Subject: Demolition crusher for our 19 to 25 t excavators

We hire out excavators for taking down reinforced concrete buildings. We need a hydraulic demolition crusher with long-blade jaws, for primary demolition, so that one tool breaks a beam and cuts its bars. We expect to take 150 a year.

The jaws should open at least 950 mm at the tips. We want 750 kN between the tips right down to closed, and 2,200 kN at the middle of the blades. At 400 L/min they should close under load within 6 s, and faster when empty. Drivers pry with the tips, up to 100 kN sideways, and pick up lumps of 500 kg, so the jaws must stop and keep hold when the pedal is released. The tool has to work at any angle about its long axis, stay at the angle it was given, and lock for the road.

It may weigh 2,900 kg and be 2.9 m long in any jaw position.

Our arms need a gap of 350 mm between the pin seats, and the tool may be 500 mm wide over its pin seats. The two 80 mm pins are 531 mm apart and stay with the machine. Each has a cross hole for an M16 bolt, 31 mm outside the left seat. The arm has one two-way oil circuit, 32 MPa at 150 to 400 L/min, with G1 hose ends. There is no other oil line and no electricity.

The tool works in dust, among falling concrete and loose bars. Greasing and blade changes are done on site.

The works cost should stay near 45,000 euros. Our attachment works has plate cutting, welding, presses, machine tools, grinding and painting. It buys from foundries, forges, tube mills, moulders, heat treaters and hydraulics dealers.

---

**What the jaws must deliver**

1. *Moment at each pivot.* With tips about 980 mm below the pivots when shut, 750 kN needs 750 × 0.98 = 735 kN m a jaw. The middle of the blade lies 328 mm from the pivot, so 2,200 kN there needs 720 kN m. The two targets ask for nearly the same jaw drive.

2. *Two moving jaws.* With one fixed jaw, a 950 mm opening takes 58° in the other. On a 500 mm lever that is about 490 mm of stroke, and the work is pushed to one side. Two jaws share the opening. Mine swing 33.9° each and open 1,100 mm.

3. *One cylinder a jaw.* A single upright cylinder for both jaws, with the same stroke, needs √2 times the bore, about 365 mm at the brief's limit. It would also stand on the slewing axis, where the oil comes down, so the frame would grow longer. Two cylinders splayed 21° leave the middle free for the swivel and valve.

4. *Bore 275 mm.* At 32 MPa each cylinder pushes 32 × 59,400 mm² = 1,900 kN. Its arm about the pivot falls from 503 mm open to 438 mm shut. The worst tip force is 1,900 × 438 / 979 = 850 kN. A 250 mm bore would give 703 kN and miss the target.

**Keeping oil lines out of the rubble**

5. *Inverted cylinders.* The rod is pinned to the frame and the barrel to the jaw. With the barrel on top, the chromed rod would work down beside the concrete. This way oil enters at the rod's head, which only swings a few degrees, and four short hoses stay between the frame's walls. Two 40 mm drillings in the 180 mm rod carry oil to either side of the piston. With the jaws shut, 291 mm of each rod lies bare, so a bent 10 mm plate on the rod's head covers it on three sides. The barrel slides inside this guard.

6. *Barrel.* The tube is 315 mm outside. At its widest pressurised bore, the 276 mm relief by the weld, the hoop stress is 32 × (315² + 276²) / (315² − 276²) = 244 MPa. Quenched and tempered 42CrMo4 yields at about 650 MPa. Fatigue at the weld is still to be worked out.

7. *Stops.* The tips meet at 284 mm of a 296 mm stroke. The closing force therefore goes through the tips, and the pistons don't pull on the glands.

**Turning without a second circuit**

8. *Free slewing.* A slewing motor needs another oil line, which the arm hasn't got, and it adds cost. The driver nudges the tool round against the building instead. A bought four-point ball bearing carries it. Prying at the jaws' lowest point gives 100 kN × 2.06 m = 206 kN m, and the bearing takes 330 kN m.

9. *Staying put.* Four bronze pads under disc springs rub on the inner ring. With friction of 0.15 they drag with 4 × 12.7 kN × 0.209 m × 0.15 = 1.6 kN m, or 2.9 kN at an open tip. An M20 bolt through two tabs locks the tool for the road. It needs 137 mm over both tabs and 36 mm for two nuts locked against each other, so it is 180 mm long. At work it stands upside down in the bracket's tab alone, since in the frame's tab it would hang in front of the valve's cartridges.

10. *Oil across the joint.* A two-passage swivel sits on the axis, and the speed valve hangs under its spindle. While the jaws close empty, the valve adds the rod side's oil to the supply. A counterbalance valve keeps the jaws from running ahead of the oil.

**Frame, jaws and blades**

11. *Frame.* Jaws, cylinders and frame close the crushing force among themselves, so the slewing bearing doesn't carry it. A frame welded from plate would have seams at the ear roots and pivot lugs, which every bite loads, and would cost welding hours each time. At 150 a year a pattern pays, so I cast it in 42CrMo4. It is hollow with 20 mm walls to save mass, and four ribs tie the pivots to the ears. Stress and fatigue under full bites must be calculated for frame and jaws before release.

12. *Jaws.* Both are the same casting, one turned half round, so one pattern serves 300 pieces. Pockets save mass. I size the 140 mm pivot pin for a full cut at mid-blade, here with the jaws open. The cut gives 955 / 0.328 = 2,910 kN sideways, and the cylinder adds 690 kN sideways and 1,770 kN down. Together that is about 4,000 kN, or 130 MPa in each of two shear planes. Bending governs, though: with the loads at the middles of their bores it is 2,000 kN × 72 mm / 268,000 mm³ = 540 MPa, and 42CrMo4 this thick yields at about 550 MPa. A cut nearer the blades' roots loads the pin more and goes past that, so the pin needs a larger diameter or a stronger steel.

13. *Blades.* Each is 400 × 65 × 36 mm, hardened 42CrMo4 with four usable edges. Six M20 screws enter from behind the blade, so no head lies in the cut. The edges pass 178 mm from their pivots, and the slewing axis only 162 mm, so the blades cross at the roots first and close like shears. Shims set a 0.4 mm gap. End play of 0.05 mm at the hub lets a blade's far end stray 0.13 mm.

**How the pieces are made**

- Bracket, frame, jaws, barrel ends: cored sand castings, quenched and tempered, with mostly 1.2° draft and 4 mm stock a side in cored holes.
- Barrels: seamless tube, bored and honed, welded to their ends on a backing spigot.
- Rods, pistons, glands, pins: turned 42CrMo4. Rods are ground and chromed.
- Bushes: case-hardened 16MnCr5, ground. All four cylinder pins are alike, as are their eight caps but for the paint.
- Swivel body and spindle, pivot nuts, brake caps: turned C45. Pin collars: turned S355. Brake pads: turned bronze.
- Blades: milled, hardened and ground. Gland tabs: milled S355.
- Covers, lock rings, shims, torque plate, swivel lid and retainer: flat laser-cut parts. Thrust plates are also ground.
- Rod guards: laser-cut and bent S355 plate. Their blocks: milled S355.
- Valve and port blocks: milled from bar, with ways that straight drills reach.
- Bought: slewing bearing, cartridge valves, disc springs, seals, screws, grease nipples, and six 1 inch spiral hoses with their ends.

**Order of assembly**

1. Fit the shims and thrust plates in the frame, then the slewing bearing and torque plate.
2. Put the road bolt in the bracket's tab. Fit swivel and valve to the bracket, lower them through the bearing, and bolt the bracket down.
3. Fit the pin collars, the valve's cartridges and its hose ends.
4. Build the cylinders and pin them to the ears, then bolt the guards to the rods.
5. Raise the jaws between the thrust plates, push the pivot pins in from behind, lock the nuts, and pin the barrels to the jaws.
6. Fit the brake, port blocks and hoses, grease, test at 32 MPa, and close the covers.

On site, the covers open onto the cartridges, six nipples grease the pins, and a seventh greases the slewing bearing.

**Check against the brief**

- Opening 950 mm: met, 1,100 mm.
- Tip force 750 kN: 850 kN shut, or about 820 kN after an estimated pin friction. As the margin rests on that estimate, the force is to be measured.
- Mid-blade force 2,200 kN: the cylinders give at least 833 kN m / 0.328 m = 2,540 kN before friction. The pivot pins bear that with hardly any margin and cuts nearer the roots overload them, so they must be strengthened before release.
- Closing in 6 s: 33.7 L at 400 L/min takes 5.1 s, but the oil then runs at 17.5 m/s through the main hose's 22 mm ends, so the pressure left under load is to be tested. At 150 L/min it takes 13.5 s.
- Faster when empty: to be tested, since the returned oil also has to pass the 22 mm hose ends.
- Stop and hold 500 kg: not met yet. The carrier's own valve traps the closing oil, so its leakage decides how long the grip lasts, and a burst hose ends it. Before release, the speed valve's closing line needs a pilot-operated check valve with overload relief, which the model still lacks and for which its block can grow downward, and the hold must be tested. The check valve's size, its pilot way and the relief's setting are still to be worked out. A hose that bursts between there and the rods would still drop the lump, so the manual keeps people out from under it.
- Prying at 100 kN: the bearing has margin; bracket, bolts, jaw hubs and thrust plates are to be worked out and tested.
- Any angle: met, as bearing and swivel turn without a stop. Road lock: met, as the 180 mm bolt takes both tabs and its nuts, 173 mm together. Staying put: to be tested, as it depends on the pads' friction.
- Length 2.9 m: met, 2.57 m shut and 2.45 m open.
- Mass 2,900 kg: planned at 2,650 kg, the estimate that adding up the pieces gives. To be weighed.
- Arm, pins and ports: met, with 350 mm inside, 500 mm over the seats, pins 531 mm apart, collars that take the M16 bolts 31 mm outside the left seat, and G1 ports.
- Blade changes on site: met, with six screws a blade, reached from the jaw's flank. Greasing on site: met for the jaw and cylinder pins, and for the slewing bearing, which is sealed and so is ordered with a greasing port in its outer ring.
- Dust: rods, pins and bearing are sealed, but the barrels' mouths face up, so the wipers' life is to be tested.
- Falling concrete and loose bars: to be tested. The guards reach from 105 to 450 mm below the upper pins, and the barrels' mouths stand at 124 + 284 = 408 mm when shut, so the bare rods are covered and the guards still lap the barrels by 42 mm. The side toward the frame stays open, and a loose bar could get in there; if trials show that, it needs a plate too.
- 45,000 euros: not costed. The free slewing, shared jaw pattern, repeated pins and caps, and flat laser-cut parts serve it.

Still open:

- A full cut at mid-blade briefly presses the pivot bushes with an estimated 230 MPa, which needs testing. If they gall, they must be made larger.
- The tips must be rebuilt before each has worn about 15 mm, or the pistons can reach their glands as the jaws spring under load. The manual must give this limit and how to measure it.

design.py (build123d, millimetres) builds the pieces and their assembly, and ends with product, the parts list, where each made piece names the folder of its shop programs. Its other words: bodies: what moves as one, the first standing still; joins: how the copies of a body hold; joints: a tree, each at 0 in the pose drawn; holds_by: the pair that keeps a setting, or hand, or load; flexible: thin and springy; stops: copies that meet at the end of a range; loops: pins that close a linkage; springs: their two ends; cables: drawn only; order: each copy with the way it comes from, and how far; show: about six seconds of the product at work; stands: false if it is held, hung or bolted down; mounted: what a wall, door or bench holds; part_of: the larger machine; yearly: how many are made in a year; spec: the ratings, loads, sizes and flows of such a product; drives: what moves each axis; tools: tool points with their payload. Part 1 of 3:

FILE: design.py
"""Two-cylinder primary demolition crusher with long-blade jaws, for 19 to 25 t excavators.

Heights are measured up from the jaw pivots. The front, with the pivot nuts and the lifting eye, faces -Y.
"""
import functools
import math

from build123d import *


# ---------------------------------------------------------------- axes
HANG = 900  # height of the jaw pivots while the carrier holds the open tips on the ground
PIVOT_X = 162
UPPER_PIN = (357, 886)  # rod's pin in the frame: x, z
LOWER_PIN = (469, 181)  # barrel's pin, from the jaw's pivot
STROKE, CLOSING_STROKE = 296, 284  # the tips meet before the pistons reach their glands, also when sprung and worn, so the barrels don't hold the closing force
PRESSURE = 32  # MPa
DRAFT, STOCK, RING_STOCK = 1.2, 4, 2.5  # of the castings; stock a side in cored holes, and on the frame's seat for the slewing ring
EDGE_BREAK, CAST_EDGE_BREAK = 0.5, 1  # chamfers on the cut edges that a hand meets; the larger where a cut face runs out in cast skin


def sin(angle):
    return math.sin(math.radians(angle))


def cos(angle):
    return math.cos(math.radians(angle))


def tan(angle):
    return math.tan(math.radians(angle))


def polar(radius, angle):
    return radius * cos(angle), radius * sin(angle)


def swing_at(length):
    """Angle at the jaw's pivot between its lever and the upper pin, with the cylinder that long."""
    return math.degrees(math.acos((LEVER**2 + SPAN**2 - length**2) / (2 * LEVER * SPAN)))


LEVER = math.hypot(*LOWER_PIN)
SPAN = math.hypot(UPPER_PIN[0] - PIVOT_X, UPPER_PIN[1])
REACH = (PIVOT_X + LOWER_PIN[0] - UPPER_PIN[0], UPPER_PIN[1] - LOWER_PIN[1])
RETRACTED = math.hypot(*REACH)
SPLAY = math.degrees(math.atan2(*REACH))
JAW_SWING = swing_at(RETRACTED + STROKE) - swing_at(RETRACTED)

# ---------------------------------------------------------------- threads: major diameter, pitch, tap drill
M6, M8, M10, M12, M16, M20 = (6, 1, 5), (8, 1.25, 6.8), (10, 1.5, 8.5), (12, 1.75, 10.2), (16, 2, 14), (20, 2.5, 17.5)
M10_FINE, M20_FINE, M42_FINE, M48_FINE = (10, 1, 9), (20, 1.5, 18.5), (42, 2, 40), (48, 2, 46)
G_ONE, PORT_THREAD, PORT_DEPTH = (33.25, 2.309, 30.75), 20, 24  # ISO 228 pipe thread; how deep a port is tapped and drilled
HOLD_DOWN_D = 9

# ---------------------------------------------------------------- jaw pivots
PIVOT_D, PIN_PLAY, PRESS = 140, 0.2, 0.09  # a bush closes by its interference, and then leaves its pin 0.11
HUB_HALF, HUB_BORE, HUB_FACE_D = 64, 156, 218
END_PLAY = 0.05  # lets a blade's far end stray 0.13
BUSH_LENGTH, BUSH_FLANGE_D, BUSH_FLANGE = 61, 200, 6 - END_PLAY / 2  # a full bite between the tips presses the bushes with 136 MPa
BUSH_LEAD_IN = 1  # leads the flanges between the thrust plates
GREASE_WIDTH, GREASE_DEPTH, GREASE_RING, PIVOT_CHANNEL_ANGLE = 6, 1.5, 3, 65  # the channels lie across the line of the load
FORK_HALF, THRUST_D, THRUST_BORE, THRUST_THICK, THRUST_LEAD_IN = 80.5, 220, PIVOT_D + 2, 9.5, 4
THRUST_SCREW_R, THRUST_SCREW_SEAT, THRUST_SINK_D = 86, 122.5, 15  # the screws end 2.5 under the plates' faces
THRUST_SCREW_AT, THRUST_SCREW_ANGLES = 135, (-8, 8)  # opposite the load, and out of the lug's hoop tension
HEAD_SEAT, HEAD_D, HEAD_FLATS, HEAD_THICK = 133, 190, 155, 15
NUT_SEAT, NUT_FLATS, NUT_THICK, NUT_THREAD = 140, 170, 32, (100, 3)  # a flat nut; its nine turns bear 790 kN, and a cut spreads the frame with about 460
PIVOT_SHANK, PIVOT_LENGTH = HEAD_SEAT + NUT_SEAT - 2, HEAD_SEAT + NUT_SEAT + NUT_THICK
LOCK_RING_D, LOCK_RING_THICK, LOCK_R, LOCK_ANGLES = 256, 6, 112, (67.5, 82.5, 97.5, 112.5)

# ---------------------------------------------------------------- cylinder pins
EYE_PIN_D, EYE_PIN_HALF, EYE_BORE, EYE_HALF = 110, 125, 125, 69
EYE_SLOT_HALF, EYE_PAD_D, EYE_PAD_STOCK, CAST_SLOT_HALF = 70, 150, 3, 74  # each eye runs between two machined pads in a wider cored slot
EYE_BUSH_LENGTH, EYE_SEAL = 63, 4  # the full force presses the bushes with 149 MPa
KEY_D, KEY_LENGTH, KEY_R, KEY_PLAY = 12, 30, 54, 0.2  # under each cap a round key lies half in the pin and half in its lug
EAR_KEY_ANGLE, CLEVIS_KEY_ANGLE = 270, 150  # opposite the closing load
CAP_D, CAP_THICK, CAP_SCREW_R, CAP_JACK_R, CAP_SINK = 120, 18, 25, 36, 12
CAP_SCREW_ANGLES = (90, 210, 330)

# ---------------------------------------------------------------- cylinders; depths run from the upper pin, retracted
BARREL_D, BORE, ROD_D = 315, 275, 180
MOUTH, BARREL_SEAM, BARREL_WELD, BARREL_BOTTOM = 124, 513, 582, 641
PISTON_TOP, PISTON_LAND, PISTON_LENGTH, PISTON_HUB_D = 503, 69, 90, 170
SEAM_WIDTH, SEAM_DEPTH, BARREL_END_D = 12, 0.4, 319
WELD_ROOT_D, WELD_BEVEL, WELD_RELIEF_D, WELD_RELIEF = 281, 45, 276, 30  # a full-penetration weld fills the bevel; the bore is relieved where it shrinks
PISTON_STOP, CUP_D, CUP_FLOOR, CUP_CORNER = PISTON_TOP + PISTON_LAND, 250, 606, 10  # the end's spigot backs the weld and stops the piston
GLAND_THREAD, MOUTH_THREAD, MOUTH_CORE, SEAL_RAMP = (285, 3, 282), 43, 47, 20  # the opening force of 1090 kN shears the thread with 50 MPa; the seals enter over a ramp of 20 degrees
GLAND_LENGTH, GLAND_BORE, GLAND_RECESS = PISTON_TOP - STROKE - MOUTH, 180.4, 14
GLAND_FLANGE_D, GLAND_FLANGE = 298, 12  # the rim is as wide as the lathe swings
NOTCH_ANGLES, NOTCH_WIDTH, NOTCH_R = range(0, 360, 45), 21, 143
GLAND_TAB_ANGLES, GLAND_TAB_THICK, GLAND_TAB_HOOK, GLAND_TAB_LEG, GLAND_TAB_SCREWS = (135, 225), 6, 10, 38, (12, 28)
# Seal grooves to ISO 6195 A (wiper), ISO 5597 (rod seal) and ISO 7425 (buffer, piston, swivel): diameter at the root, upper edge, lower edge
WIPER_GROOVE, ROD_SEAL_GROOVE, BUFFER_GROOVE, ROD_GUIDE_GROOVE = (195, 9, -0.5), (200, -8, -24), (195.1, -30, -36.3), (183, -42, -62)
WIPER_OPENING, WIPER_LIP = 187.5, 2  # the lip stands out over the gland's flat top
GLAND_RING_GROOVE, GLAND_RING_CORD, BACK_UP_THICK = (265.8, -63, -72.5), 5.7, 1.8
PISTON_SEAL_GROOVE, PISTON_GUIDE_GROOVES = (254, -30.4, -38.5), [(272, -4, -24), (272, -45, -65)]
SPIGOT_D, SPIGOT_LENGTH, PISTON_THREAD, SPIGOT_GROOVE = 140, 26, (130, 3), (131.8, -8, -18)  # the opening force of 1090 kN shears the thread with 70 MPa
PISTON_SCREW_Z, WRENCH_R = -79, 108
ROD_HEAD_D, ROD_HEAD_LENGTH, ROD_HEAD_ROOT, ROD_END = 200, 105, 3, PISTON_TOP + PISTON_LENGTH
ROD_PORT, ROD_PORT_Y, ROD_PORT_FACE, ROD_PORT_FLAT, ROD_NIPPLE = 80, 30, 80, 54, 35
ROD_NECK_D, ROD_NECK = 175, 26  # the seals pass over the cross hole in this neck without touching it
BARREL_EYE_R, BARREL_EYE_HALF, BARREL_BOSS_D = 92, 65, 156
NIPPLE_SEAT_D, NIPPLE_SEAT = 24, BARREL_EYE_R - 2  # a spot face on the eye
BARREL_EYE = [(BARREL_EYE_R, -BARREL_EYE_R, 85), (BARREL_EYE_R, 75, 40), (130, 140, 12)]
# A bent plate on each rod's head guards the bare rod on three sides, and the barrel slides inside it
GUARD_INSIDE, GUARD_THICK, GUARD_BEND, GUARD_END, GUARD_TONGUE = 166, 10, 25, 450, 120  # with the jaws shut it still laps the barrel by 42
GUARD_FLAT, GUARD_BLOCK_WIDTH, GUARD_BLOCK_HEIGHT, GUARD_BOLT_Z, GUARD_BOLT_Y = 92, 76, 50, -75, (-20, 20)

# ---------------------------------------------------------------- blades
BLADE_ANGLE, BLADE_OFFSET = 33, 178  # the edge passes further from the pivot than the slewing axis does, so the blades cross at their roots first and close like shears
BLADE_FROM, BLADE_LENGTH, BLADE_WIDTH, BLADE_THICK = 75, 400, 65, 36
BLADE_RAMP, BLADE_RAMP_ANGLE = 1.5, 8  # at each end; the roots' ramps lead the blades past each other
BLADE_PITCH, BLADE_SCREWS, BLADE_HOLE_D, BLADE_SINK_D, BLADE_SINK = 62, 6, 22, 33, 12
BLADE_GAP, SHIM_THICK, SHIM_HOLE_D = 0.4, 1, 20.5  # shims of 0.5 to 1.5 are picked at assembly, to set the gap and the jaws' end play
SEAT_DEPTH = BLADE_GAP / 2 + BLADE_THICK + SHIM_THICK
SEAT_FROM, SEAT_CORNER, SHELF_DEPTH = BLADE_FROM - 11, 1, 3
BLADE_HOLES = [BLADE_LENGTH / 2 + (k - (BLADE_SCREWS - 1) / 2) * BLADE_PITCH for k in range(BLADE_SCREWS)]
# x runs along the cutting edge, y into the jaw and z out of the blade's face.
BLADE_PLANE = Plane((-BLADE_OFFSET * cos(BLADE_ANGLE), 0, -BLADE_OFFSET * sin(BLADE_ANGLE)), x_dir=(sin(BLADE_ANGLE), 0, -cos(BLADE_ANGLE)), z_dir=(0, -1, 0))


def on_blade(along, inward):
    spot = BLADE_PLANE.from_local_coords((along, inward))
    return spot.X, spot.Z


# ---------------------------------------------------------------- jaw; outlines are corners (x, z, radius) from its pivot
JAW_HALF, CLEVIS_HALF, CLEVIS_BOSS_HALF, CLEVIS_BOSS_D = 68, 112, 145, 172
JAW_OUTLINE = [
    (-146, 146, 116), (43, 146, 110), (185, 66, 130), (378, 140, 70), (378, 286, 80), (577, 292, 22),  # hub, clevis and horn
    (591, 60, 500), (592, -150, 420), (765, -570, 210), (672, -800, 250),  # back and heel
    (412, -902.5, 12), (386, -864, 12), (512, -715, 160), (475, -481, 245), (268, -415, 90),  # tip and throat; the tips meet flat
    (*on_blade(BLADE_FROM + BLADE_LENGTH + 3, 2), 12), (*on_blade(BLADE_FROM + 25, 2), 40), (-146, -12, 60),
]
JAW_CLEVIS = [(196, 450, 45), (200, -8, 42), (385, 48, 215), (512, -36, 160), (556, -135, 50), (790, -150, 45), (790, 450, 45)]
CLEVIS_ROOT = 25  # blends the clevis's step into the jaw's flank
JAW_WEB = [(128, -105, 70), (205, -28, 120), (385, -4, 230), (500, -108, 200), (708, -565, 100), (704, -635, 50), (900, -690, 45), (900, -1040, 45), (300, -1040, 45), (335, -560, 200)]
JAW_POCKETS = [[(160, -82, 42), (452, -62, 48), (278, -320, 48)], [(365, -255, 32), (490, -170, 40), (570, -350, 32), (468, -370, 35)]]
JAW_POCKET_FLOORS = (19, 20)
JAW_WEB_SIDE = [(-100, 200, 0), (-46, 200, 0), (-46, -810, 400), (-8, -1100, 0), (-100, -1100, 0)]  # y, z
JAW_RIM_SIDE = [(0, -1100, 0), (0, 400, 0), (-JAW_HALF, 400, 0), (-JAW_HALF, -220, 900), (-42, -1100, 0)]
JAW_HARDFACING = [(416, -884, 6), (404, -865, 6), (470, -788, 10), (510, -848, 10)]
JAW_SLOT = [(290, 330, 10), (300, 80, 70), (640, 20, 10), (640, 330, 10)]
JAW_RELIEF = [(-50, -50, 10), (540, -50, 10), (540, 100, 10), (135, 106, 40), (SEAT_FROM - 4, 70, 12)]  # on the blade's plane

# ---------------------------------------------------------------- frame; half outlines are mirrored
FRAME_TOP, FRAME_HALF, BOSS_HALF, WAIST, SLOT_HALF, WALL = 1006, 288, 145, 209, 76, 20
FRAME_OUTLINE = [(0, -114, 500), (384, -161, 132), (WAIST, 214, 300), (WAIST, 600, 350), (262, 778, 130), (402, 808, 85), (476, 930, 20), (428, FRAME_TOP, 80)]
FRAME_SIDE = [(BOSS_HALF, -250, 0), (BOSS_HALF, 250, 500), (FRAME_HALF, 660, 60), (FRAME_HALF, 1100, 0)]  # y, z
FRAME_PLAN = [(150, 348, 0), (368, 138, 120), (520, 138, 0)]  # x, y
FRAME_TEETH, TEETH_HALF = [(0, -128, 22), (63, -178, 16), (125, -115, 10), (125, -60, 10)], 110
TEETH_FLAT = -167  # the casting stands on these flats while the ring's seat is cut
FRAME_RECESS, RECESS_DEPTH = [(146, 212, 60), (146, 598, 70)], 8
LIFTING_EYE, LIFTING_EYE_THICK = [(-130, 245, 10), (-248, 300, 72), (-248, 420, 72), (-165, 440, 10)], 30  # y, z
LIFTING_HOLE, LIFTING_HOLE_D = (-200, 350), 44
LIFTING_EYE_ROOT = 15  # blends the eye into the wall, which every bite stretches
FRAME_TAB, TAB_THICK, LOCK_HOLE_Y, LOCK_HOLE_D = [(200, -240, 0), (200, -290, 30), (52, -350, 120), (0, -425, 30)], 22, -378, 22
ROAD_BOLT_LENGTH, ROAD_NUT_HEIGHT = 180, 18  # on the road it takes 137 over both tabs, and two nuts; at work it stands upside down in the bracket's tab alone
FRAME_LIP_R, LIP_HOLES = 353, [(-80, 318), (80, 318)]
WEB_UNDERSIDE, CHAMBER_FLOOR, ROOF = 490, 540, 975  # the hoses hang in loops over the chamber's floor
DRAINS = [(x, y) for x in (-38, 38) for y in (-70, 70)]
FRAME_CHAMBER = [(182, CHAMBER_FLOOR, 22), (190, 720, 120), (268, 830, 40), (268, ROOF, 22)]
CHAMBER_SIDE = [(150, 420, 0), (FRAME_HALF - WALL, 660, 60), (FRAME_HALF - WALL, 1100, 0)]  # y, z; leaves a full wall behind the recesses
FRAME_HOLLOW = [(182, 165, 25), (182, CHAMBER_FLOOR - WALL, 25)]
# Four ribs beside the slots tie the pivots to the ears
FRAME_TIE, TIE_HALF = [(138, 100, 20), (138, 650, 300), (245, 1000, 20), (340, 1000, 20), (340, 100, 20)], 111
TIE_ROOT = 15  # blends the ribs into the chamber's floor and walls
HOOD_R = ROD_HEAD_D / 2 + 8
FRAME_ROD_SLOT = [(120, CHAMBER_FLOOR + 4, 8), (530, 760, 20), (530, 934, 8), (455, 934, 6), (432, UPPER_PIN[1] + HOOD_R + 3, 85), (310, UPPER_PIN[1] + HOOD_R + 3, 60), (270, ROOF - 8, 30), (120, ROOF - 8, 8)]
EAR_SEAT_D, NUT_SEAT_R, NUT_SEAT_TOP, HEAD_POCKET_R, HEAD_POCKET_CORNER = 144, 140, 120, 118, 12
COVER_WIDTH, COVER_HEIGHT, COVER_CORNER, COVER_THICK, COVER_Z, COVER_HOLE_D = 358, 258, 42, 8, 805, 18
COVER_BOLTS = [(x, z) for x in (-144, 144) for z in (-96, 96)]
WINDOW_WIDTH, WINDOW_HEIGHT = 230, 196

# ---------------------------------------------------------------- slewing bearing, brake and swivel
RING_SEAT, INNER_RING_HEIGHT, OUTER_RING_HEIGHT, BASE_UNDERSIDE = 1010, 56, 58, 1076
RING_D, RACE_D, RING_BORE, BALL_D = 675, 564, 380, 32  # 50 balls bear a tilting moment of 330 kN m; prying with 100 kN at the tips gives 210
RING_PAD_D, RING_PILOT, PILOT_PLAY, TOP_OPENING_D = 570, 6, 0.2, 290
RING_PILOT_D, OUTER_PILOT_D = RING_BORE - PILOT_PLAY, RACE_D + 2 - PILOT_PLAY
INNER_BOLT_R, INNER_BOLT_ANGLES, INNER_BOLT_SINK = 244, range(10, 360, 20), 21
OUTER_BOLT_R, OUTER_BOLT_SPOT_D = 316, 40
RING_DOWEL, RING_DOWEL_D, RING_DOWEL_LENGTH = polar(OUTER_BOLT_R, 45), 16, 40  # lines the outer ring's holes up with the bracket's
OUTER_BOLT_GROUPS = [range(-25, 26, 10), range(66, 115, 12), range(155, 206, 10), range(246, 295, 12)]
OUTER_BOLT_ANGLES = [angle for group in OUTER_BOLT_GROUPS for angle in group]
BRAKE_SPOTS = [polar(209, angle) for angle in (72, 108, 252, 288)]
BRAKE_D, BRAKE_PAD_LENGTH, BRAKE_CAP_FLATS, BRAKE_CAP_HEIGHT, BRAKE_CAP_THREAD, BRAKE_SEAT_D = 36, 32, 55, 54, 20, 66
SPRING_D, SPRING_BORE, SPRING_FITTED = 35.5, 18.3, 69.5  # each stack is 74.8 free and presses with 12.7 kN; the four pads drag with 1600 N m
SWIVEL_D, SWIVEL_FLANGE_D, SWIVEL_FLANGE, SWIVEL_SPIGOT, SWIVEL_HEIGHT = 170, 224, 14, 40, 126
SWIVEL_SCREW_R, SWIVEL_SCREW_ANGLES, LID_THICK, LID_SCREW_R, LID_SCREW_ANGLES = 98, range(30, 360, 60), 6, 73, range(45, 360, 90)
SWIVEL_PORTS, SWIVEL_PORT_FACE, SWIVEL_PORT_SPOT_D, SWIVEL_PORT_THREAD = [(40, 180), (80, 0)], 81, 50, 18
STEM_D, SWIVEL_BORE, STEM_SHOULDER, STEM_TOP = 100, 100.4, 113, 113.2
RETAINER_D, RETAINER_THICK, RETAINER_BOLTS = 122, 6, [polar(36, angle) for angle in range(0, 360, 90)]
SPINDLE_D, SPINDLE_FLATS, SPINDLE_FLAT_LENGTH, SPINDLE_BOTTOM = 160, 120, 58, -150
SPINDLE_WAYS, MAIN_WAY_D, CROSS_WAY_D = [(17, -20), (-17, 20)], 25, 24  # the closing and the opening line
# Seals and guide rings lie in the body, and run on the ground and chromed stem
SWIVEL_SEAL_GROOVES, SWIVEL_GUIDE_GROOVES = [(111, z + 2.1, z - 2.1) for z in (20, 60, 100)], [(103, z, z - 5.6) for z in (-26, 110.6)]
BODY_GALLERIES = [(124, z + 12, z - 12) for z, _ in SWIVEL_PORTS]
STEM_RELIEF_D, STEM_RELIEF_HALF, STEM_RAMP = 97, 13, 4  # the seals pass over the cross holes in these reliefs, and leave them over ramps
TORQUE_PLATE_D, TORQUE_PLATE_THICK, TORQUE_SLOT = 370, 8, (SPINDLE_FLATS + 0.6, 264)  # the valve passes through the slot, and lines the spindle up
TORQUE_SCREWS = [polar(167, angle) for angle in (15, 165, 195, 345)]

# ---------------------------------------------------------------- bracket; outlines are corners (y, z, radius)
BASE_D, BASE_TOP, BASE_CROWN, BOSS_STOCK = 700, 1123, 1126, 3
CHEEK_INSIDE, CHEEK_OUTSIDE, BRACKET_INSIDE, BRACKET_OUTSIDE = 189, 230, 175, 250
CARRIER_PINS, CARRIER_PIN_D, CARRIER_BORE, CARRIER_BOSS_D, CARRIER_INNER_BOSS_D = [(-170, 1464), (330, 1285)], 80, 100, 164, 146
ADAPTER_FLANGE_D, ADAPTER_FLANGE = 112, 6
# A collar on the left cheek takes the cross bolt of each of the carrier's pins
COLLAR_FLANGE_D, COLLAR_FLANGE, COLLAR_D, COLLAR_LENGTH, COLLAR_BORE, COLLAR_FLATS, COLLAR_BOLT_Z = 160, 12, 112, 48, CARRIER_PIN_D + 1, 104, 31
COLLAR_SCREWS = [polar(68, angle) for angle in range(45, 360, 90)]
CHEEK_OUTLINE = [(-352, 1100, 8), (258, 1100, 8), (264, 1175, 50), (425, 1245, 72), (400, 1366, 76), (90, 1372, 520), (-215, 1588, 78)]
CHEEK_FOOT = [(170, 1110, 0), (170, 1125, 0), (190, 1125, 14), (190, 1139.5, 0), (229, 1139.5, 0), (229, 1125, 14), (249, 1125, 0), (249, 1110, 0)]  # x, z
CHEEK_POCKETS = [
    [(244, 1338, 20), (127, 1358, 22), (104, 1271, 30), (127, 1230, 40), (127, 1146, 22), (228, 1146, 25), (252, 1200, 25), (228, 1262, 50)],
    [(29, 1392, 22), (-68, 1455, 20), (-110, 1392, 22), (-63, 1288, 22), (0, 1288, 22)],
    [(-138, 1376, 25), (-231, 1376, 35), (-275, 1200, 40), (-228, 1144, 35), (-112, 1144, 22), (-112, 1236, 40), (-87, 1276, 30)],
]
CHEEK_POCKET_DEPTH, CHEEK_WINDOW = 22, [(-84, 1140, 10), (96, 1140, 10), (96, 1265, 52), (-84, 1265, 52)]
BRACKET_TAB = [(80, -330, 0), (80, -352, 10), (40, -372, 40), (0, -422, 28)]
BRACKET_TAB_UNDERSIDE, BRACKET_TAB_TOP = BASE_TOP - 22, BASE_TOP - 2
PORT_AT, PORT_TILT, PORT_BOSS_D, PORT_FACE = (66, 1334), 20, 108, 236
PORT_PAD_D, PORT_PAD_FACE = 58, 185  # inside the cheek, for the hose end's seal
PORT_BLOCK_WIDTH, PORT_BLOCK_HEIGHT, PORT_BLOCK_CORNER, PORT_Z, PORT_SINK_D, PORT_SINK = 80, 62, 8, 32, 18, 11
PORT_RING_GROOVE = (26, 35, 2.7)
PORT_SCREWS = [(x, y) for x in (-28, 28) for y in (-28, 28)]

# ---------------------------------------------------------------- speed valve
VALVE_X, VALVE_Y, VALVE_HEIGHT, VALVE_LEAD_IN = SPINDLE_FLATS / 2, 125, 175, 5  # half width, half depth, height; it hangs under the spindle, with its cartridges behind the covers
PISTON_GALLERY, ROD_GALLERY, PILOT_LEVEL, HEADER_X, PISTON_OUTLET_Y = 128, 70, 26, 20, 76
CARTRIDGE_THREAD, CAVITY_STEPS = 18, [(M48_FINE[2], 44), (42, 92), (32, 120)]  # diameter and depth of each land
CAVITY_LEAD_INS = (51, 45, 35)  # diameter at which the cone of 30 degrees into each land begins
CARTRIDGE_COLLAR_D, CARTRIDGE_COLLAR = 56, 4  # each cartridge is tightened on its collar, round the cavity's mouth
SIDE_PORTS, PILOT_X, PILOT_Y, DRAIN_X, RESTRICTOR_DEPTH = [(10, -50), (-10, 50)], 12, 98, -8, 67
VALVE_RING_GROOVE = (30, 39, 2.7)
VALVE_SCREWS = [(x, y) for x in (-46, 46) for y in (-40, 40)]

# ---------------------------------------------------------------- hoses: 1 inch compact spiral for 35 MPa, which bends to R 150
HOSE_D, HOSE_BORE, FERRULE_D, FERRULE = 35, 22, 46, 62
# Ends with adapter, swivel nut and ferrule: from the port to the corner, from there to the hose, and the angle
MAIN_END, CHEEK_END, VALVE_END, CYLINDER_END = (68, 112, 90), (42, 120, 90), (85, 115, 90), (72, 85, 45)
LOOP_R, LOOP_REACHES = 155, (205, 155)  # the two loops between the cheeks cross, one inside the other, and leave room for the carrier's arm round the upper pin
# Each cylinder hose crosses under the valve to the far rod, and keeps R 154 or more over the rod's swing
ROD_END_ROLLS, VALVE_END_TILTS = (-10, 0), (0, 3)
CYLINDER_HOSE_WAYS = [
    [((-111, -75, 685), (0.51, 0.02, -0.86)), ((-14, -69, 598), (0.92, 0.07, -0.39)), ((115, -57, 593), (0.94, 0.12, 0.33))],
    [((-102, 14, 639), (0.64, 0.07, -0.76)), ((3, 22, 576), (0.98, 0.06, -0.21)), ((125, 28, 591), (0.9, 0.03, 0.44))],
]

UP, DOWN, FRONT, REAR, RIGHT, LEFT = (0, 0, 1), (0, 0, -1), (0, -1, 0), (0, 1, 0), (1, 0, 0), (-1, 0, 0)


# ================================================================ features
def outline(corners):
    """The face inside corners (x, y, radius)."""
    if sum(a[0] * b[1] - a[1] * b[0] for a, b in zip(corners, corners[1:] + corners[:1])) < 0:
        corners = corners[::-1]
    with BuildSketch() as sketch:
        with BuildLine():
            FilletPolyline(*[c[:2] for c in corners], radius=[c[2] for c in corners], close=True)
        make_face()
    return sketch.face()


def flipped(corners):
    return [(-x, y, r) for x, y, r in reversed(corners)]


def symmetric(half):
    return half + [c for c in flipped(half) if c[0]]


def shifted(corners, dx, dy=0):
    return [(x + dx, y + dy, r) for x, y, r in corners]


def box_corners(width, height, radius, x=0, y=0):
    return [(x + i * width / 2, y + j * height / 2, radius) for i, j in ((-1, -1), (1, -1), (1, 1), (-1, 1))]


def front(depth):
    """The plane that lies so far in front of the middle, facing the viewer."""
    return Plane.XZ.offset(depth)


def facing(at, way):
    return Location(Plane(at, z_dir=way))


def pad(corners, plane, height, slope=DRAFT, edge=0):
    """A cast pad that rises from the plane (or sinks behind it), with draft and a rounded far edge."""
    if height < 0:
        return pad(flipped(corners), Plane(plane.origin, -plane.x_dir, -plane.z_dir), -height, slope, edge)
    with BuildPart() as part:
        extrude(outline(corners), amount=height, taper=slope)
        if edge:
            fillet(part.faces().sort_by(Axis.Z)[-1].edges(), edge)
    return part.solid().moved(plane.location)


def prism(corners, plane, reach):
    """An outline drawn out to both sides of its plane."""
    with BuildPart() as part:
        extrude(outline(corners), amount=reach, both=True)
    return part.solid().moved(plane.location)


def turned(profile):
    """A solid of revolution about Z; the profile lists (diameter, z)."""
    with BuildPart() as part:
        with BuildSketch(Plane.XZ):
            Polygon(*[(d / 2, z) for d, z in profile], align=None)
        revolve(axis=Axis.Z)
    return part.solid()


def ring(bore, outside, top, bottom):
    return turned([(bore, top), (outside, top), (outside, bottom), (bore, bottom)])


def boss(diameter, height, edge=0, slope=2):
    """A round cast boss on z = 0."""
    with BuildPart() as part:
        add(turned([(0, 0), (diameter, 0), (diameter - 2 * height * tan(slope), height), (0, height)]))
        if edge:
            fillet(part.faces().sort_by(Axis.Z)[-1].edges(), edge)
    return part.solid()


def faced_boss(diameter, height, slope=2):
    """A boss with stock on its face; its cast bevel reaches below the stock, so that facing leaves no sharp rim."""
    with BuildPart() as part:
        add(boss(diameter, height + BOSS_STOCK, slope=slope))
        chamfer(part.faces().sort_by(Axis.Z)[-1].edges(), BOSS_STOCK + CAST_EDGE_BREAK)
    return part.solid()


def creases(faces):
    """The edges at which two of these faces meet at an angle."""
    sides = {}
    for face in faces:
        for edge in face.edges():
            sides.setdefault(edge, []).append(face)
    return ShapeList(e for e, f in sides.items() if len(f) == 2 and f[0].normal_at(e @ 0.5).get_angle(f[1].normal_at(e @ 0.5)) > 3)


def off_parting(part):
    """The creases of a front half that don't lie in the parting."""
    return [e for e in creases(part.faces()) if (e @ 0.5).Y < -1]


def hole(at, along, d, depth):
    return {"at": list(at), "along": list(along), "d": d, "depth": depth}


def tapped(at, along, thread, length, depth=None):
    """A tapped hole; without a depth it is drilled three pitches past its thread."""
    major, pitch, core = thread
    return {**hole(at, along, core, depth or math.ceil(length + 3 * pitch)), "tap": major, "pitch": pitch, "tap_depth": length}


def drilled(holes):
    """What drills with a point of 118 degrees, and taps after them, take away."""
    cuts = []
    for h in holes:
        d, depth = h["d"], h["depth"]
        mouth = [(h["tap"], 0), (h["tap"], h["tap_depth"]), (d, h["tap_depth"])] if "tap" in h else [(d, 0)]
        cuts.append(turned([(0, 0), *mouth, (d, depth), (0, depth + d / 2 / tan(59))]).moved(facing(h["at"], h["along"])))
    return cuts


def bored(at, along, d, depth):
    """A bore or counterbore with a flat floor."""
    return ring(0, d, 0, depth).moved(facing(at, along))


def lead_in(at, along, d, size=1):
    """The chamfer at a bore's mouth."""
    return turned([(0, 0), (d + 2 * size, 0), (d - 2, size + 1), (0, size + 1)]).moved(facing(at, along))


def pilot_seat(d, outside, height):
    """What is cut away round a chamfered pilot that stands on z = 0."""
    return turned([(d, 0), (d, height - 1), (d - 4, height + 1), (d - 4, height + 10), (outside, height + 10), (outside, 0)])


def cored(x, z, d, reach):
    """The core of a pin hole along Y, with a print at each end."""
    tip = d - 2 * reach * tan(DRAFT)
    return turned([(0, -reach), (tip, -reach), (d, 0), (tip, reach), (0, reach)]).moved(facing((x, 0, z), FRONT))


def eye_pad(x, z):
    """The front one of the two pads between which a cylinder's eye runs."""
    return boss(EYE_PAD_D, CAST_SLOT_HALF + 1 - EYE_SLOT_HALF + EYE_PAD_STOCK).moved(facing((x, -CAST_SLOT_HALF - 1, z), REAR))


def key_seats(x, z, angle):
    dx, dz = polar(KEY_R, angle)
    return [hole((x + dx, side * EYE_PIN_HALF, z + dz), (0, -side, 0), KEY_D + KEY_PLAY, KEY_LENGTH + 1) for side in (1, -1)]


# ================================================================ jaw
@functools.cache
def jaw_skin():
    """The jaw from outside: a pocketed web between the raised back, the blade's pad and the clevis."""
    with BuildPart() as web:
        add(pad(JAW_WEB, front(JAW_HALF + 4), -62, 30))
        add(prism(JAW_WEB_SIDE, Plane.YZ, 1200), mode=Mode.INTERSECT)
        fillet([e for e in creases(web.faces()) if (e @ 0.5).Y > -JAW_HALF], 8)
    with BuildPart() as hardfacing:
        add(pad(JAW_HARDFACING, front(22), 30, 5))
        add(prism(shifted(JAW_WEB_SIDE, -2.5), Plane.YZ, 1200), mode=Mode.SUBTRACT)
    with BuildPart() as jaw:
        add(prism(box_corners(JAW_HALF, 1500, 0, -JAW_HALF / 2, -350), Plane.YZ.offset(125), 295))
        add(prism(JAW_RIM_SIDE, Plane.YZ.offset(680), 260))
        add(web.part, mode=Mode.SUBTRACT)
        clevis = pad(JAW_CLEVIS, front(JAW_HALF - 8), CLEVIS_HALF - JAW_HALF + 8, 28, 12)
        add(clevis)
        add(pad(JAW_OUTLINE, front(0), CLEVIS_HALF + 8), mode=Mode.INTERSECT)
        for corners, floor in zip(JAW_POCKETS, JAW_POCKET_FLOORS):
            add(pad(corners, front(floor + 30), -30, 30, 8), mode=Mode.SUBTRACT)
        fillet([e for e in creases([f for f in jaw.faces() if f.bounding_box().max.Y < -1]) if e.distance_to(clevis) < 0.01 and (e @ 0.5).Y > -JAW_HALF - 1], CLEVIS_ROOT)
        fillet(creases([f for f in jaw.faces() if f.bounding_box().max.Y < -1]), 8)
        fillet(off_parting(jaw), 6)
        add(hardfacing.part)
        add(boss(CLEVIS_BOSS_D, CLEVIS_BOSS_HALF - CLEVIS_HALF + 8, 8).moved(facing((LOWER_PIN[0], 8 - CLEVIS_HALF, LOWER_PIN[1]), FRONT)))
        mirror(about=Plane.XZ)
    return jaw.solid()


@functools.cache
def jaw_cores():
    """The clevis's slot with its pin hole, the hub's hole, and the relief in which the other blade passes."""
    with BuildPart() as slot:
        add(pad(JAW_SLOT, front(0), CAST_SLOT_HALF, edge=8))
        add(eye_pad(*LOWER_PIN), mode=Mode.SUBTRACT)
        mirror(about=Plane.XZ)
        add(cored(*LOWER_PIN, EYE_PIN_D - 2 * STOCK, CLEVIS_BOSS_HALF + 50))
    with BuildPart() as relief:
        add(pad(JAW_RELIEF, BLADE_PLANE, JAW_HALF + 25))
        add(pad(JAW_RELIEF, BLADE_PLANE, -SHELF_DEPTH))
        add(pad(box_corners(470, 100, 12, SEAT_FROM + STOCK + 235, BLADE_WIDTH - STOCK - 50), BLADE_PLANE, STOCK - SEAT_DEPTH, edge=5))
    return [slot.solid(), cored(0, 0, HUB_BORE - 2 * STOCK, JAW_HALF + 50), relief.solid()]


JAW_BLADE_SPOTS = [on_blade(BLADE_FROM + x, BLADE_WIDTH / 2) for x in BLADE_HOLES]
JAW_BLADE_HOLES = [hole((x, JAW_HALF, z), FRONT, BLADE_HOLE_D, JAW_HALF - SEAT_DEPTH + 8) for x, z in JAW_BLADE_SPOTS]
JAW_KEY_SEATS = key_seats(*LOWER_PIN, CLEVIS_KEY_ANGLE)


def make_jaw():
    with BuildPart() as jaw:
        add(jaw_skin())
        add(jaw_cores(), mode=Mode.SUBTRACT)
        for side in (1, -1):
            out, inward = (0, side, 0), (0, -side, 0)
            add(bored((0, side * HUB_HALF, 0), out, HUB_FACE_D, 10), mode=Mode.SUBTRACT)
            add(lead_in((0, side * HUB_HALF, 0), inward, HUB_BORE), mode=Mode.SUBTRACT)
            add(bored((LOWER_PIN[0], side * EYE_PIN_HALF, LOWER_PIN[1]), out, CAP_D + 2, 30), mode=Mode.SUBTRACT)
            add(lead_in((LOWER_PIN[0], side * EYE_PIN_HALF, LOWER_PIN[1]), inward, EYE_PIN_D), mode=Mode.SUBTRACT)
        add(bored((0, 100, 0), FRONT, HUB_BORE, 200), mode=Mode.SUBTRACT)
        add(bored((LOWER_PIN[0], 150, LOWER_PIN[1]), FRONT, EYE_PIN_D, 300), mode=Mode.SUBTRACT)
        add(bored((LOWER_PIN[0], EYE_SLOT_HALF, LOWER_PIN[1]), FRONT, EYE_PAD_D + 2, 2 * EYE_SLOT_HALF), mode=Mode.SUBTRACT)
        add(pad(box_corners(500, 150, 10, SEAT_FROM + 250, BLADE_WIDTH - 75), BLADE_PLANE, -SEAT_DEPTH, 0, SEAT_CORNER), mode=Mode.SUBTRACT)
        add([bored((x, JAW_HALF, z), FRONT, BLADE_SINK_D, BLADE_SINK) for x, z in JAW_BLADE_SPOTS], mode=Mode.SUBTRACT)
        add(drilled(JAW_BLADE_HOLES + JAW_KEY_SEATS), mode=Mode.SUBTRACT)
    return jaw.part


# ================================================================ frame
def frame_side(inset):
    """The frame's thickness along its length, with both faces set in so far."""
    return prism(symmetric(shifted(FRAME_SIDE, -inset)), Plane.YZ, 600)


def frame_plan(inset):
    """The frame seen from above, where it narrows toward the ears."""
    half = shifted(FRAME_PLAN, -inset / 2, -inset)
    return prism(symmetric([(x, -y, r) for x, y, r in half] + half[::-1]), Plane.XY.offset(400), 700)


@functools.cache
def frame_skin():
    """The frame from outside: ears, waist and pivot boss, with its teeth, recesses, lifting eye and locking tab."""
    with BuildPart() as faces:
        add(frame_side(0))
        add(frame_plan(0), mode=Mode.INTERSECT)
        fillet([e for e in creases(faces.faces()) if 200 < abs((e @ 0.5).X) < 400 and -200 < (e @ 0.5).Z < 1090], 12)
    with BuildPart() as recess:
        add(pad(symmetric(FRAME_RECESS), front(FRAME_HALF), BOSS_HALF - FRAME_HALF - 20, 2))
        add(frame_side(RECESS_DEPTH), mode=Mode.SUBTRACT)
        fillet([e for e in creases(recess.faces()) if (e @ 0.5).Y > 1 - FRAME_HALF], 4)
    with BuildPart() as ledges:  # the locking tab in front and a lip behind
        with BuildSketch(Plane.XY.offset(FRAME_TOP)):
            Circle(FRAME_LIP_R)
            with Locations((0, FRAME_LIP_R)):
                Rectangle(2 * FRAME_TAB[0][0], 200, mode=Mode.INTERSECT)
            add(outline(symmetric(FRAME_TAB)))
        extrude(amount=-TAB_THICK)
    with BuildPart() as lifting_eye:
        add(pad(box_corners(LIFTING_EYE_THICK + 5, 260, 10, 0, 345), front(120), 150))
        add(prism(LIFTING_EYE, Plane.YZ, 30), mode=Mode.INTERSECT)
    with BuildPart() as frame:
        add(pad(symmetric(FRAME_OUTLINE), front(0), FRAME_HALF + 10))
        add(faces.part, mode=Mode.INTERSECT)
        fillet(off_parting(frame), 9)
        add(recess.part, mode=Mode.SUBTRACT)
        add(pad(symmetric(FRAME_TEETH), front(0), TEETH_HALF, edge=5))
        for side in (1, -1):
            seat = facing((side * UPPER_PIN[0], -FRAME_HALF, UPPER_PIN[1]), REAR)
            add(boss(EAR_SEAT_D + 4, FRAME_HALF - EYE_PIN_HALF - STOCK, slope=DRAFT).moved(seat), mode=Mode.SUBTRACT)
        mirror(about=Plane.XZ)
        add(ledges.part)
        add(lifting_eye.part)
        fillet(frame.edges(Select.NEW), LIFTING_EYE_ROOT)
        add(ring(0, RING_PAD_D, RING_SEAT + RING_STOCK, FRAME_TOP - 16))
        add(ring(0, RING_PILOT_D + 2 * RING_STOCK, RING_SEAT + RING_PILOT + RING_STOCK, RING_SEAT))
    return frame.solid()


@functools.cache
def frame_cores():
    """The jaws' slot with the hollow over it, and the valve's chamber with the rods' slots, windows and top opening."""
    with BuildPart() as ties:
        add(pad(FRAME_TIE, front(0), TIE_HALF, edge=10))
        mirror(about=Plane.XZ)
        mirror(about=Plane.YZ)
    with BuildPart() as hollow:
        add(prism(symmetric(FRAME_HOLLOW), Plane.XZ, 300))
        add(frame_side(WALL + RECESS_DEPTH), mode=Mode.INTERSECT)
        fillet(creases(hollow.faces()), 15)
        add(ties.part, mode=Mode.SUBTRACT)
    with BuildPart() as lower:
        add(pad(symmetric([(350, -230, 50), (350, 150, 50), (270, WEB_UNDERSIDE, 50)]), front(0), SLOT_HALF, edge=40))
        add(pad(symmetric(shifted(FRAME_HOLLOW, -2, -2)), front(0), CAST_SLOT_HALF - 8, edge=15))
        mirror(about=Plane.XZ)
        add(hollow.part)
    with BuildPart() as upper:
        add(pad(FRAME_ROD_SLOT, front(0), CAST_SLOT_HALF, edge=4))
        add(eye_pad(*UPPER_PIN), mode=Mode.SUBTRACT)
        mirror(about=Plane.YZ)
        add(pad(box_corners(WINDOW_WIDTH, WINDOW_HEIGHT, 45, 0, COVER_Z), front(200), FRAME_HALF - 150))
        mirror(about=Plane.XZ)
        with BuildPart() as chamber:
            add(prism(symmetric(FRAME_CHAMBER), Plane.XZ, 300))
            add(prism(symmetric(CHAMBER_SIDE), Plane.YZ, 600), mode=Mode.INTERSECT)
            add(frame_plan(WALL), mode=Mode.INTERSECT)
            fillet(creases(chamber.faces()), 10)
            add(ties.part, mode=Mode.SUBTRACT)
            fillet(creases(chamber.faces()), TIE_ROOT)
        add([cored(side * UPPER_PIN[0], UPPER_PIN[1], EYE_PIN_D - 2 * STOCK, EYE_PIN_HALF + 60) for side in (1, -1)])
        add(ring(0, TOP_OPENING_D, RING_SEAT + 20, ROOF - 10))
    return [lower.solid(), upper.solid()]


THRUST_SCREWS = [(side * (PIVOT_X + x), z) for side in (1, -1) for x, z in (polar(THRUST_SCREW_R, THRUST_SCREW_AT + angle) for angle in THRUST_SCREW_ANGLES)]
LOCK_SCREWS = [(side * PIVOT_X + x, z) for side in (1, -1) for x, z in [polar(LOCK_R, LOCK_ANGLES[0])]]
FRAME_THRUST_HOLES = [hole((x, side * BOSS_HALF, z), (0, -side, 0), HOLD_DOWN_D, BOSS_HALF - SLOT_HALF + 2) for x, z in THRUST_SCREWS for side in (1, -1)]
FRAME_LIP_HOLES = [hole((x, y, FRAME_TOP), DOWN, HOLD_DOWN_D, 40) for x, y in LIP_HOLES]
LIP_MOUTHS = [((x, y, z), inward) for x, y in LIP_HOLES for z, inward in ((FRAME_TOP, DOWN), (FRAME_TOP - TAB_THICK, UP))]
FRAME_DRAINS = [hole((x, y, CHAMBER_FLOOR), DOWN, HOLD_DOWN_D, WALL + 4) for x, y in DRAINS]
FRAME_HOLES = [
    *[tapped((x, side * FRAME_HALF, COVER_Z + z), (0, -side, 0), M16, WALL + 4, WALL + 10) for x, z in COVER_BOLTS for side in (1, -1)],
    *[tapped((x, -NUT_SEAT, z), REAR, M12, 20) for x, z in LOCK_SCREWS],
    *[tapped((*polar(INNER_BOLT_R, angle), RING_SEAT), DOWN, M20, 40) for angle in INNER_BOLT_ANGLES],
    *[tapped((x, y, RING_SEAT + RING_PILOT), DOWN, M12, 26) for x, y in TORQUE_SCREWS],
    *[seat for side in (1, -1) for seat in key_seats(side * UPPER_PIN[0], UPPER_PIN[1], EAR_KEY_ANGLE)],
    hole((0, LOCK_HOLE_Y, FRAME_TOP), DOWN, LOCK_HOLE_D, 36),
    hole((-LIFTING_EYE_THICK, *LIFTING_HOLE), RIGHT, LIFTING_HOLE_D, 2 * LIFTING_EYE_THICK),
]


def head_pocket(inset=0):
    """The pocket for a pivot pin's head, whose flat lies against a shoulder."""
    with BuildSketch() as pocket:
        Circle(HEAD_POCKET_R - inset)
        with Locations((inset - HEAD_FLATS / 2 - 0.5, 0)):
            Rectangle(300, 300, align=(Align.MIN, Align.CENTER), mode=Mode.INTERSECT)
        if inset < HEAD_POCKET_CORNER:
            fillet([v for v in pocket.vertices() if abs(v.Y) > 1], HEAD_POCKET_CORNER - inset)
    return pocket.face()


def make_frame():
    with BuildPart() as frame:
        add(frame_skin())
        add(frame_cores(), mode=Mode.SUBTRACT)
        # the nuts' seat in front
        with BuildSketch(front(NUT_SEAT)):
            with Locations((PIVOT_X, 0), (-PIVOT_X, 0)):
                Circle(NUT_SEAT_R)
            with Locations((0, NUT_SEAT_TOP)):
                Rectangle(2 * PIVOT_X, NUT_SEAT_TOP + NUT_SEAT_R, align=(Align.CENTER, Align.MAX))
        extrude(amount=20, mode=Mode.SUBTRACT)
        with BuildSketch(front(-HEAD_SEAT)):
            with PolarLocations(PIVOT_X, 2):
                add(head_pocket())
        extrude(amount=-30, mode=Mode.SUBTRACT)
        for x in (PIVOT_X, -PIVOT_X):
            add(bored((x, BOSS_HALF, 0), FRONT, PIVOT_D, 2 * BOSS_HALF), mode=Mode.SUBTRACT)
            add(bored((x, FORK_HALF, 0), FRONT, THRUST_D + 2, 2 * FORK_HALF), mode=Mode.SUBTRACT)  # the thrust plates' seats
            add([lead_in((x, HEAD_SEAT, 0), FRONT, PIVOT_D), lead_in((x, -NUT_SEAT, 0), REAR, PIVOT_D)], mode=Mode.SUBTRACT)
        for x in (UPPER_PIN[0], -UPPER_PIN[0]):
            add(bored((x, BOSS_HALF, UPPER_PIN[1]), FRONT, EYE_PIN_D, 2 * BOSS_HALF), mode=Mode.SUBTRACT)
            add(bored((x, EYE_SLOT_HALF, UPPER_PIN[1]), FRONT, EYE_PAD_D + 2, 2 * EYE_SLOT_HALF), mode=Mode.SUBTRACT)
            for side in (1, -1):
                add(bored((x, side * EYE_PIN_HALF, UPPER_PIN[1]), (0, side, 0), EAR_SEAT_D - 4, 10), mode=Mode.SUBTRACT)
                add(lead_in((x, side * EYE_PIN_HALF, UPPER_PIN[1]), (0, -side, 0), EYE_PIN_D), mode=Mode.SUBTRACT)
        add([bored((x, side * THRUST_SCREW_SEAT, z), (0, side, 0), THRUST_SINK_D, 30) for x, z in THRUST_SCREWS for side in (1, -1)], mode=Mode.SUBTRACT)
        add(prism(box_corners(200, 20, 0, 0, TEETH_FLAT - 10), Plane.XZ, BOSS_HALF), mode=Mode.SUBTRACT)
        # the slewing ring's seat and pilot
        add(pilot_seat(RING_PILOT_D, RING_PAD_D + 20, RING_PILOT).moved(Pos(0, 0, RING_SEAT)), mode=Mode.SUBTRACT)
        add(ring(0, RING_PAD_D, RING_SEAT + 20, RING_SEAT + RING_PILOT), mode=Mode.SUBTRACT)
        add(drilled(FRAME_THRUST_HOLES + FRAME_DRAINS + FRAME_HOLES), mode=Mode.SUBTRACT)
        add(drilled(FRAME_LIP_HOLES), mode=Mode.SUBTRACT)  # hold the casting down on the table
        add([lead_in(at, inward, HOLD_DOWN_D, CAST_EDGE_BREAK) for at, inward in LIP_MOUTHS], mode=Mode.SUBTRACT)
    return frame.part


# ================================================================ bracket
PORT_PLANES = [Plane((side * PORT_FACE, *PORT_AT), x_dir=(0, side * cos(PORT_TILT), -side * sin(PORT_TILT)), z_dir=(side, 0, 0)) for side in (1, -1)]


def base_outline(grow=0):
    """The base seen from above: round, and squared off between the cheeks in front."""
    with BuildSketch() as sketch:
        Circle(BASE_D / 2 + grow)
        edge, fall = CHEEK_OUTSIDE + grow, CHEEK_OUTSIDE * tan(DRAFT)
        Polygon((edge, 0), (-edge, 0), (-edge, -BASE_D / 2 - grow), (0, -BASE_D / 2 - grow - fall), (edge, -BASE_D / 2 - grow), align=None)
    return sketch.face()


@functools.cache
def bracket_casting():
    """Two pocketed cheeks on a round base, with the stock for machining."""
    side = Plane.YZ.offset
    with BuildPart() as bracket:
        add(pad(CHEEK_OUTLINE, side(CHEEK_INSIDE), CHEEK_OUTSIDE - CHEEK_INSIDE, edge=5))
        for corners in CHEEK_POCKETS:
            add(pad(corners, side(CHEEK_OUTSIDE + 1), -CHEEK_POCKET_DEPTH - 1, 30, 6), mode=Mode.SUBTRACT)
        add(pad(CHEEK_WINDOW, side(CHEEK_OUTSIDE + 1), CHEEK_INSIDE - CHEEK_OUTSIDE - 5, 3), mode=Mode.SUBTRACT)
        for y, z in CARRIER_PINS:
            add(faced_boss(CARRIER_BOSS_D, BRACKET_OUTSIDE - CHEEK_INSIDE, DRAFT).moved(facing((CHEEK_INSIDE, y, z), RIGHT)))
            add(faced_boss(CARRIER_INNER_BOSS_D, CHEEK_INSIDE - BRACKET_INSIDE).moved(facing((CHEEK_INSIDE, y, z), LEFT)))
            add(boss(CARRIER_BORE - 2 * STOCK, 90, slope=DRAFT).moved(facing((BRACKET_OUTSIDE + 4, y, z), LEFT)), mode=Mode.SUBTRACT)
        add(faced_boss(PORT_BOSS_D, PORT_FACE - CHEEK_INSIDE - 10).moved(facing((CHEEK_INSIDE + 10, *PORT_AT), RIGHT)))
        add(faced_boss(PORT_PAD_D, CHEEK_INSIDE - PORT_PAD_FACE).moved(facing((CHEEK_INSIDE, *PORT_AT), LEFT)))
        with BuildPart():  # the fillets at the cheek's foot
            add(prism(CHEEK_FOOT, Plane.XZ, 400))
            add(pad(CHEEK_OUTLINE, side(CHEEK_INSIDE - 30), 100), mode=Mode.INTERSECT)
            extrude(base_outline(-2), amount=BASE_CROWN + 20, mode=Mode.INTERSECT)
        mirror(about=Plane.YZ)
        extrude(base_outline().moved(Pos(0, 0, BASE_UNDERSIDE - RING_PILOT)), amount=BASE_CROWN - BASE_UNDERSIDE + RING_PILOT)
        add(prism(symmetric(BRACKET_TAB), Plane.XY.offset(BASE_TOP - 12), 10))
        add(ring(0, SWIVEL_D - 2 * STOCK, BASE_CROWN + 1, BASE_UNDERSIDE - 10), mode=Mode.SUBTRACT)
    return bracket.solid()


OUTER_BOLT_SPOTS, SWIVEL_SEAT_D = [polar(OUTER_BOLT_R, angle) for angle in OUTER_BOLT_ANGLES], SWIVEL_FLANGE_D + 2
BRACKET_PORT_HOLES = [tapped(plane.from_local_coords((x, y, 0)), -plane.z_dir, M10, 25) for plane in PORT_PLANES for x, y in PORT_SCREWS]

BRACKET_HOLES = [
    *[hole((*polar(OUTER_BOLT_R, angle), BASE_TOP), DOWN, 22, BASE_TOP - BASE_UNDERSIDE + 3) for angle in OUTER_BOLT_ANGLES],
    *[tapped((*polar(SWIVEL_SCREW_R, angle), BASE_TOP), DOWN, M12, 24) for angle in SWIVEL_SCREW_ANGLES],
    *[tapped((x, y, BASE_TOP), DOWN, M48_FINE, BRAKE_CAP_THREAD + 3, BRAKE_CAP_THREAD + 5) for x, y in BRAKE_SPOTS],
    *[hole((x, y, BASE_TOP), DOWN, BRAKE_D, 60) for x, y in BRAKE_SPOTS],
    *[tapped((side * PORT_PAD_FACE, *PORT_AT), (side, 0, 0), G_ONE, PORT_THREAD, PORT_DEPTH) for side in (1, -1)],
    *[hole((side * PORT_FACE, *PORT_AT), (-side, 0, 0), 22, 30) for side in (1, -1)],
    *[tapped((-BRACKET_OUTSIDE, y + dy, z + dz), RIGHT, M12, 22) for y, z in CARRIER_PINS for dy, dz in COLLAR_SCREWS],
    hole((*RING_DOWEL, BASE_UNDERSIDE), UP, RING_DOWEL_D + 0.5, RING_DOWEL_LENGTH / 2 + 2),
    hole((0, LOCK_HOLE_Y, BASE_TOP), DOWN, LOCK_HOLE_D, 26),
]


def make_bracket():
    with BuildPart() as bracket:
        add(bracket_casting())
        for side in (1, -1):
            out, inward = (side, 0, 0), (-side, 0, 0)
            for y, z in CARRIER_PINS:
                add(bored((side * BRACKET_OUTSIDE, y, z), out, CARRIER_BOSS_D + 10, 10), mode=Mode.SUBTRACT)
                add(bored((side * BRACKET_INSIDE, y, z), inward, CARRIER_BOSS_D, 10), mode=Mode.SUBTRACT)
                add(bored((side * BRACKET_OUTSIDE, y, z), inward, CARRIER_BORE, 80), mode=Mode.SUBTRACT)
                add(bored((side * BRACKET_OUTSIDE, y, z), inward, ADAPTER_FLANGE_D + 0.5, ADAPTER_FLANGE), mode=Mode.SUBTRACT)
                add(lead_in((side * (BRACKET_OUTSIDE - ADAPTER_FLANGE), y, z), inward, CARRIER_BORE), mode=Mode.SUBTRACT)
                add(lead_in((side * BRACKET_OUTSIDE, y, z), inward, ADAPTER_FLANGE_D + 0.5, EDGE_BREAK), mode=Mode.SUBTRACT)
            add(bored((side * PORT_FACE, *PORT_AT), out, PORT_BOSS_D + 4, 10), mode=Mode.SUBTRACT)
            add(bored((side * PORT_PAD_FACE, *PORT_AT), inward, PORT_PAD_D + 4, 10), mode=Mode.SUBTRACT)
        for spots, d in ((OUTER_BOLT_SPOTS, OUTER_BOLT_SPOT_D), (BRAKE_SPOTS, BRAKE_SEAT_D), ([(0, 0)], SWIVEL_SEAT_D)):
            add([bored((x, y, BASE_TOP), UP, d, 10) for x, y in spots], mode=Mode.SUBTRACT)
            add([lead_in((x, y, BASE_CROWN), DOWN, d, CAST_EDGE_BREAK) for x, y in spots], mode=Mode.SUBTRACT)
        add(pilot_seat(OUTER_PILOT_D, 1000, RING_PILOT).moved(facing((0, 0, BASE_UNDERSIDE), DOWN)), mode=Mode.SUBTRACT)  # the outer ring's seat and pilot
        chamfer(bracket.faces().filter_by(Plane.XY).group_by(Axis.Z)[1][0].outer_wire().edges(), CAST_EDGE_BREAK)
        add([bored((0, 0, BASE_TOP), DOWN, SWIVEL_D, 60), lead_in((0, 0, BASE_TOP), DOWN, SWIVEL_D)], mode=Mode.SUBTRACT)
        add(drilled(BRACKET_PORT_HOLES + BRACKET_HOLES), mode=Mode.SUBTRACT)
    return bracket.part


COLLAR_OUTSIDE = [(COLLAR_D - 2, COLLAR_LENGTH), (COLLAR_D, COLLAR_LENGTH - 1), (COLLAR_D, COLLAR_FLANGE), (COLLAR_FLANGE_D - 2, COLLAR_FLANGE), (COLLAR_FLANGE_D, COLLAR_FLANGE - 1), (COLLAR_FLANGE_D, 0)]
COLLAR_INSIDE = [(COLLAR_BORE + 4, COLLAR_LENGTH), (COLLAR_BORE, COLLAR_LENGTH - 2), (COLLAR_BORE, 0)]
COLLAR_HOLES = [*[hole((x, y, COLLAR_FLANGE), DOWN, 13.5, COLLAR_FLANGE + 1) for x, y in COLLAR_SCREWS], hole((COLLAR_FLATS / 2, 0, COLLAR_BOLT_Z), LEFT, 17.5, COLLAR_FLATS + 1)]


def make_pin_collar():
    """An M16 bolt through collar and pin keeps the carrier's pin from turning and walking."""
    with BuildPart() as collar:
        add(turned(COLLAR_OUTSIDE + COLLAR_INSIDE[::-1]))
        with Locations([(side * (COLLAR_FLATS / 2 + 10), 0, COLLAR_FLANGE) for side in (1, -1)]):
            Box(20, COLLAR_D, COLLAR_LENGTH, align=(Align.CENTER, Align.CENTER, Align.MIN), mode=Mode.SUBTRACT)
        add(drilled(COLLAR_HOLES), mode=Mode.SUBTRACT)
    return collar.part


# ================================================================ cylinder
def barrel_z(depth):
    """The barrel's own height, from its eye, of a depth under the upper pin."""
    return RETRACTED - depth


MOUTH_Z, WELD_Z = barrel_z(MOUTH), barrel_z(BARREL_WELD)
RAMP_LENGTH = (GLAND_THREAD[2] - BORE) / 2 / tan(SEAL_RAMP)
BARREL_BAND = [(BARREL_D - 2 * depth, barrel_z(BARREL_SEAM) + side * (SEAM_WIDTH / 2 + SEAM_DEPTH - depth)) for side, depth in ((-1, 0), (-1, SEAM_DEPTH), (1, SEAM_DEPTH), (1, 0))]
BARREL_OUTSIDE = [(BARREL_D - 2 * EDGE_BREAK, WELD_Z), (BARREL_D, WELD_Z + EDGE_BREAK), *BARREL_BAND, (BARREL_D, MOUTH_Z - EDGE_BREAK), (BARREL_D - 2 * EDGE_BREAK, MOUTH_Z)]
BARREL_HOLES = [tapped((0, 0, MOUTH_Z), DOWN, GLAND_THREAD, MOUTH_THREAD, MOUTH_CORE), hole((0, 0, WELD_Z), UP, WELD_RELIEF_D, WELD_RELIEF)]
# Drilled once the gland has been tightened, to suit its notches.
BARREL_TAB_HOLES = [tapped((*polar(BARREL_D / 2, angle), MOUTH_Z - depth), (*polar(-1, angle), 0), M6, 8, 9.5) for angle in GLAND_TAB_ANGLES for depth in GLAND_TAB_SCREWS]


def make_barrel():
    """Seamless tube, honed, and threaded for the gland outside its seal."""
    with BuildPart() as barrel:
        add(turned([(BORE, WELD_Z), *BARREL_OUTSIDE, (GLAND_THREAD[2], MOUTH_Z), (GLAND_THREAD[2], MOUTH_Z - MOUTH_CORE), (BORE, MOUTH_Z - MOUTH_CORE - RAMP_LENGTH)]))
        add(drilled(BARREL_HOLES + BARREL_TAB_HOLES), mode=Mode.SUBTRACT)
    return barrel.part
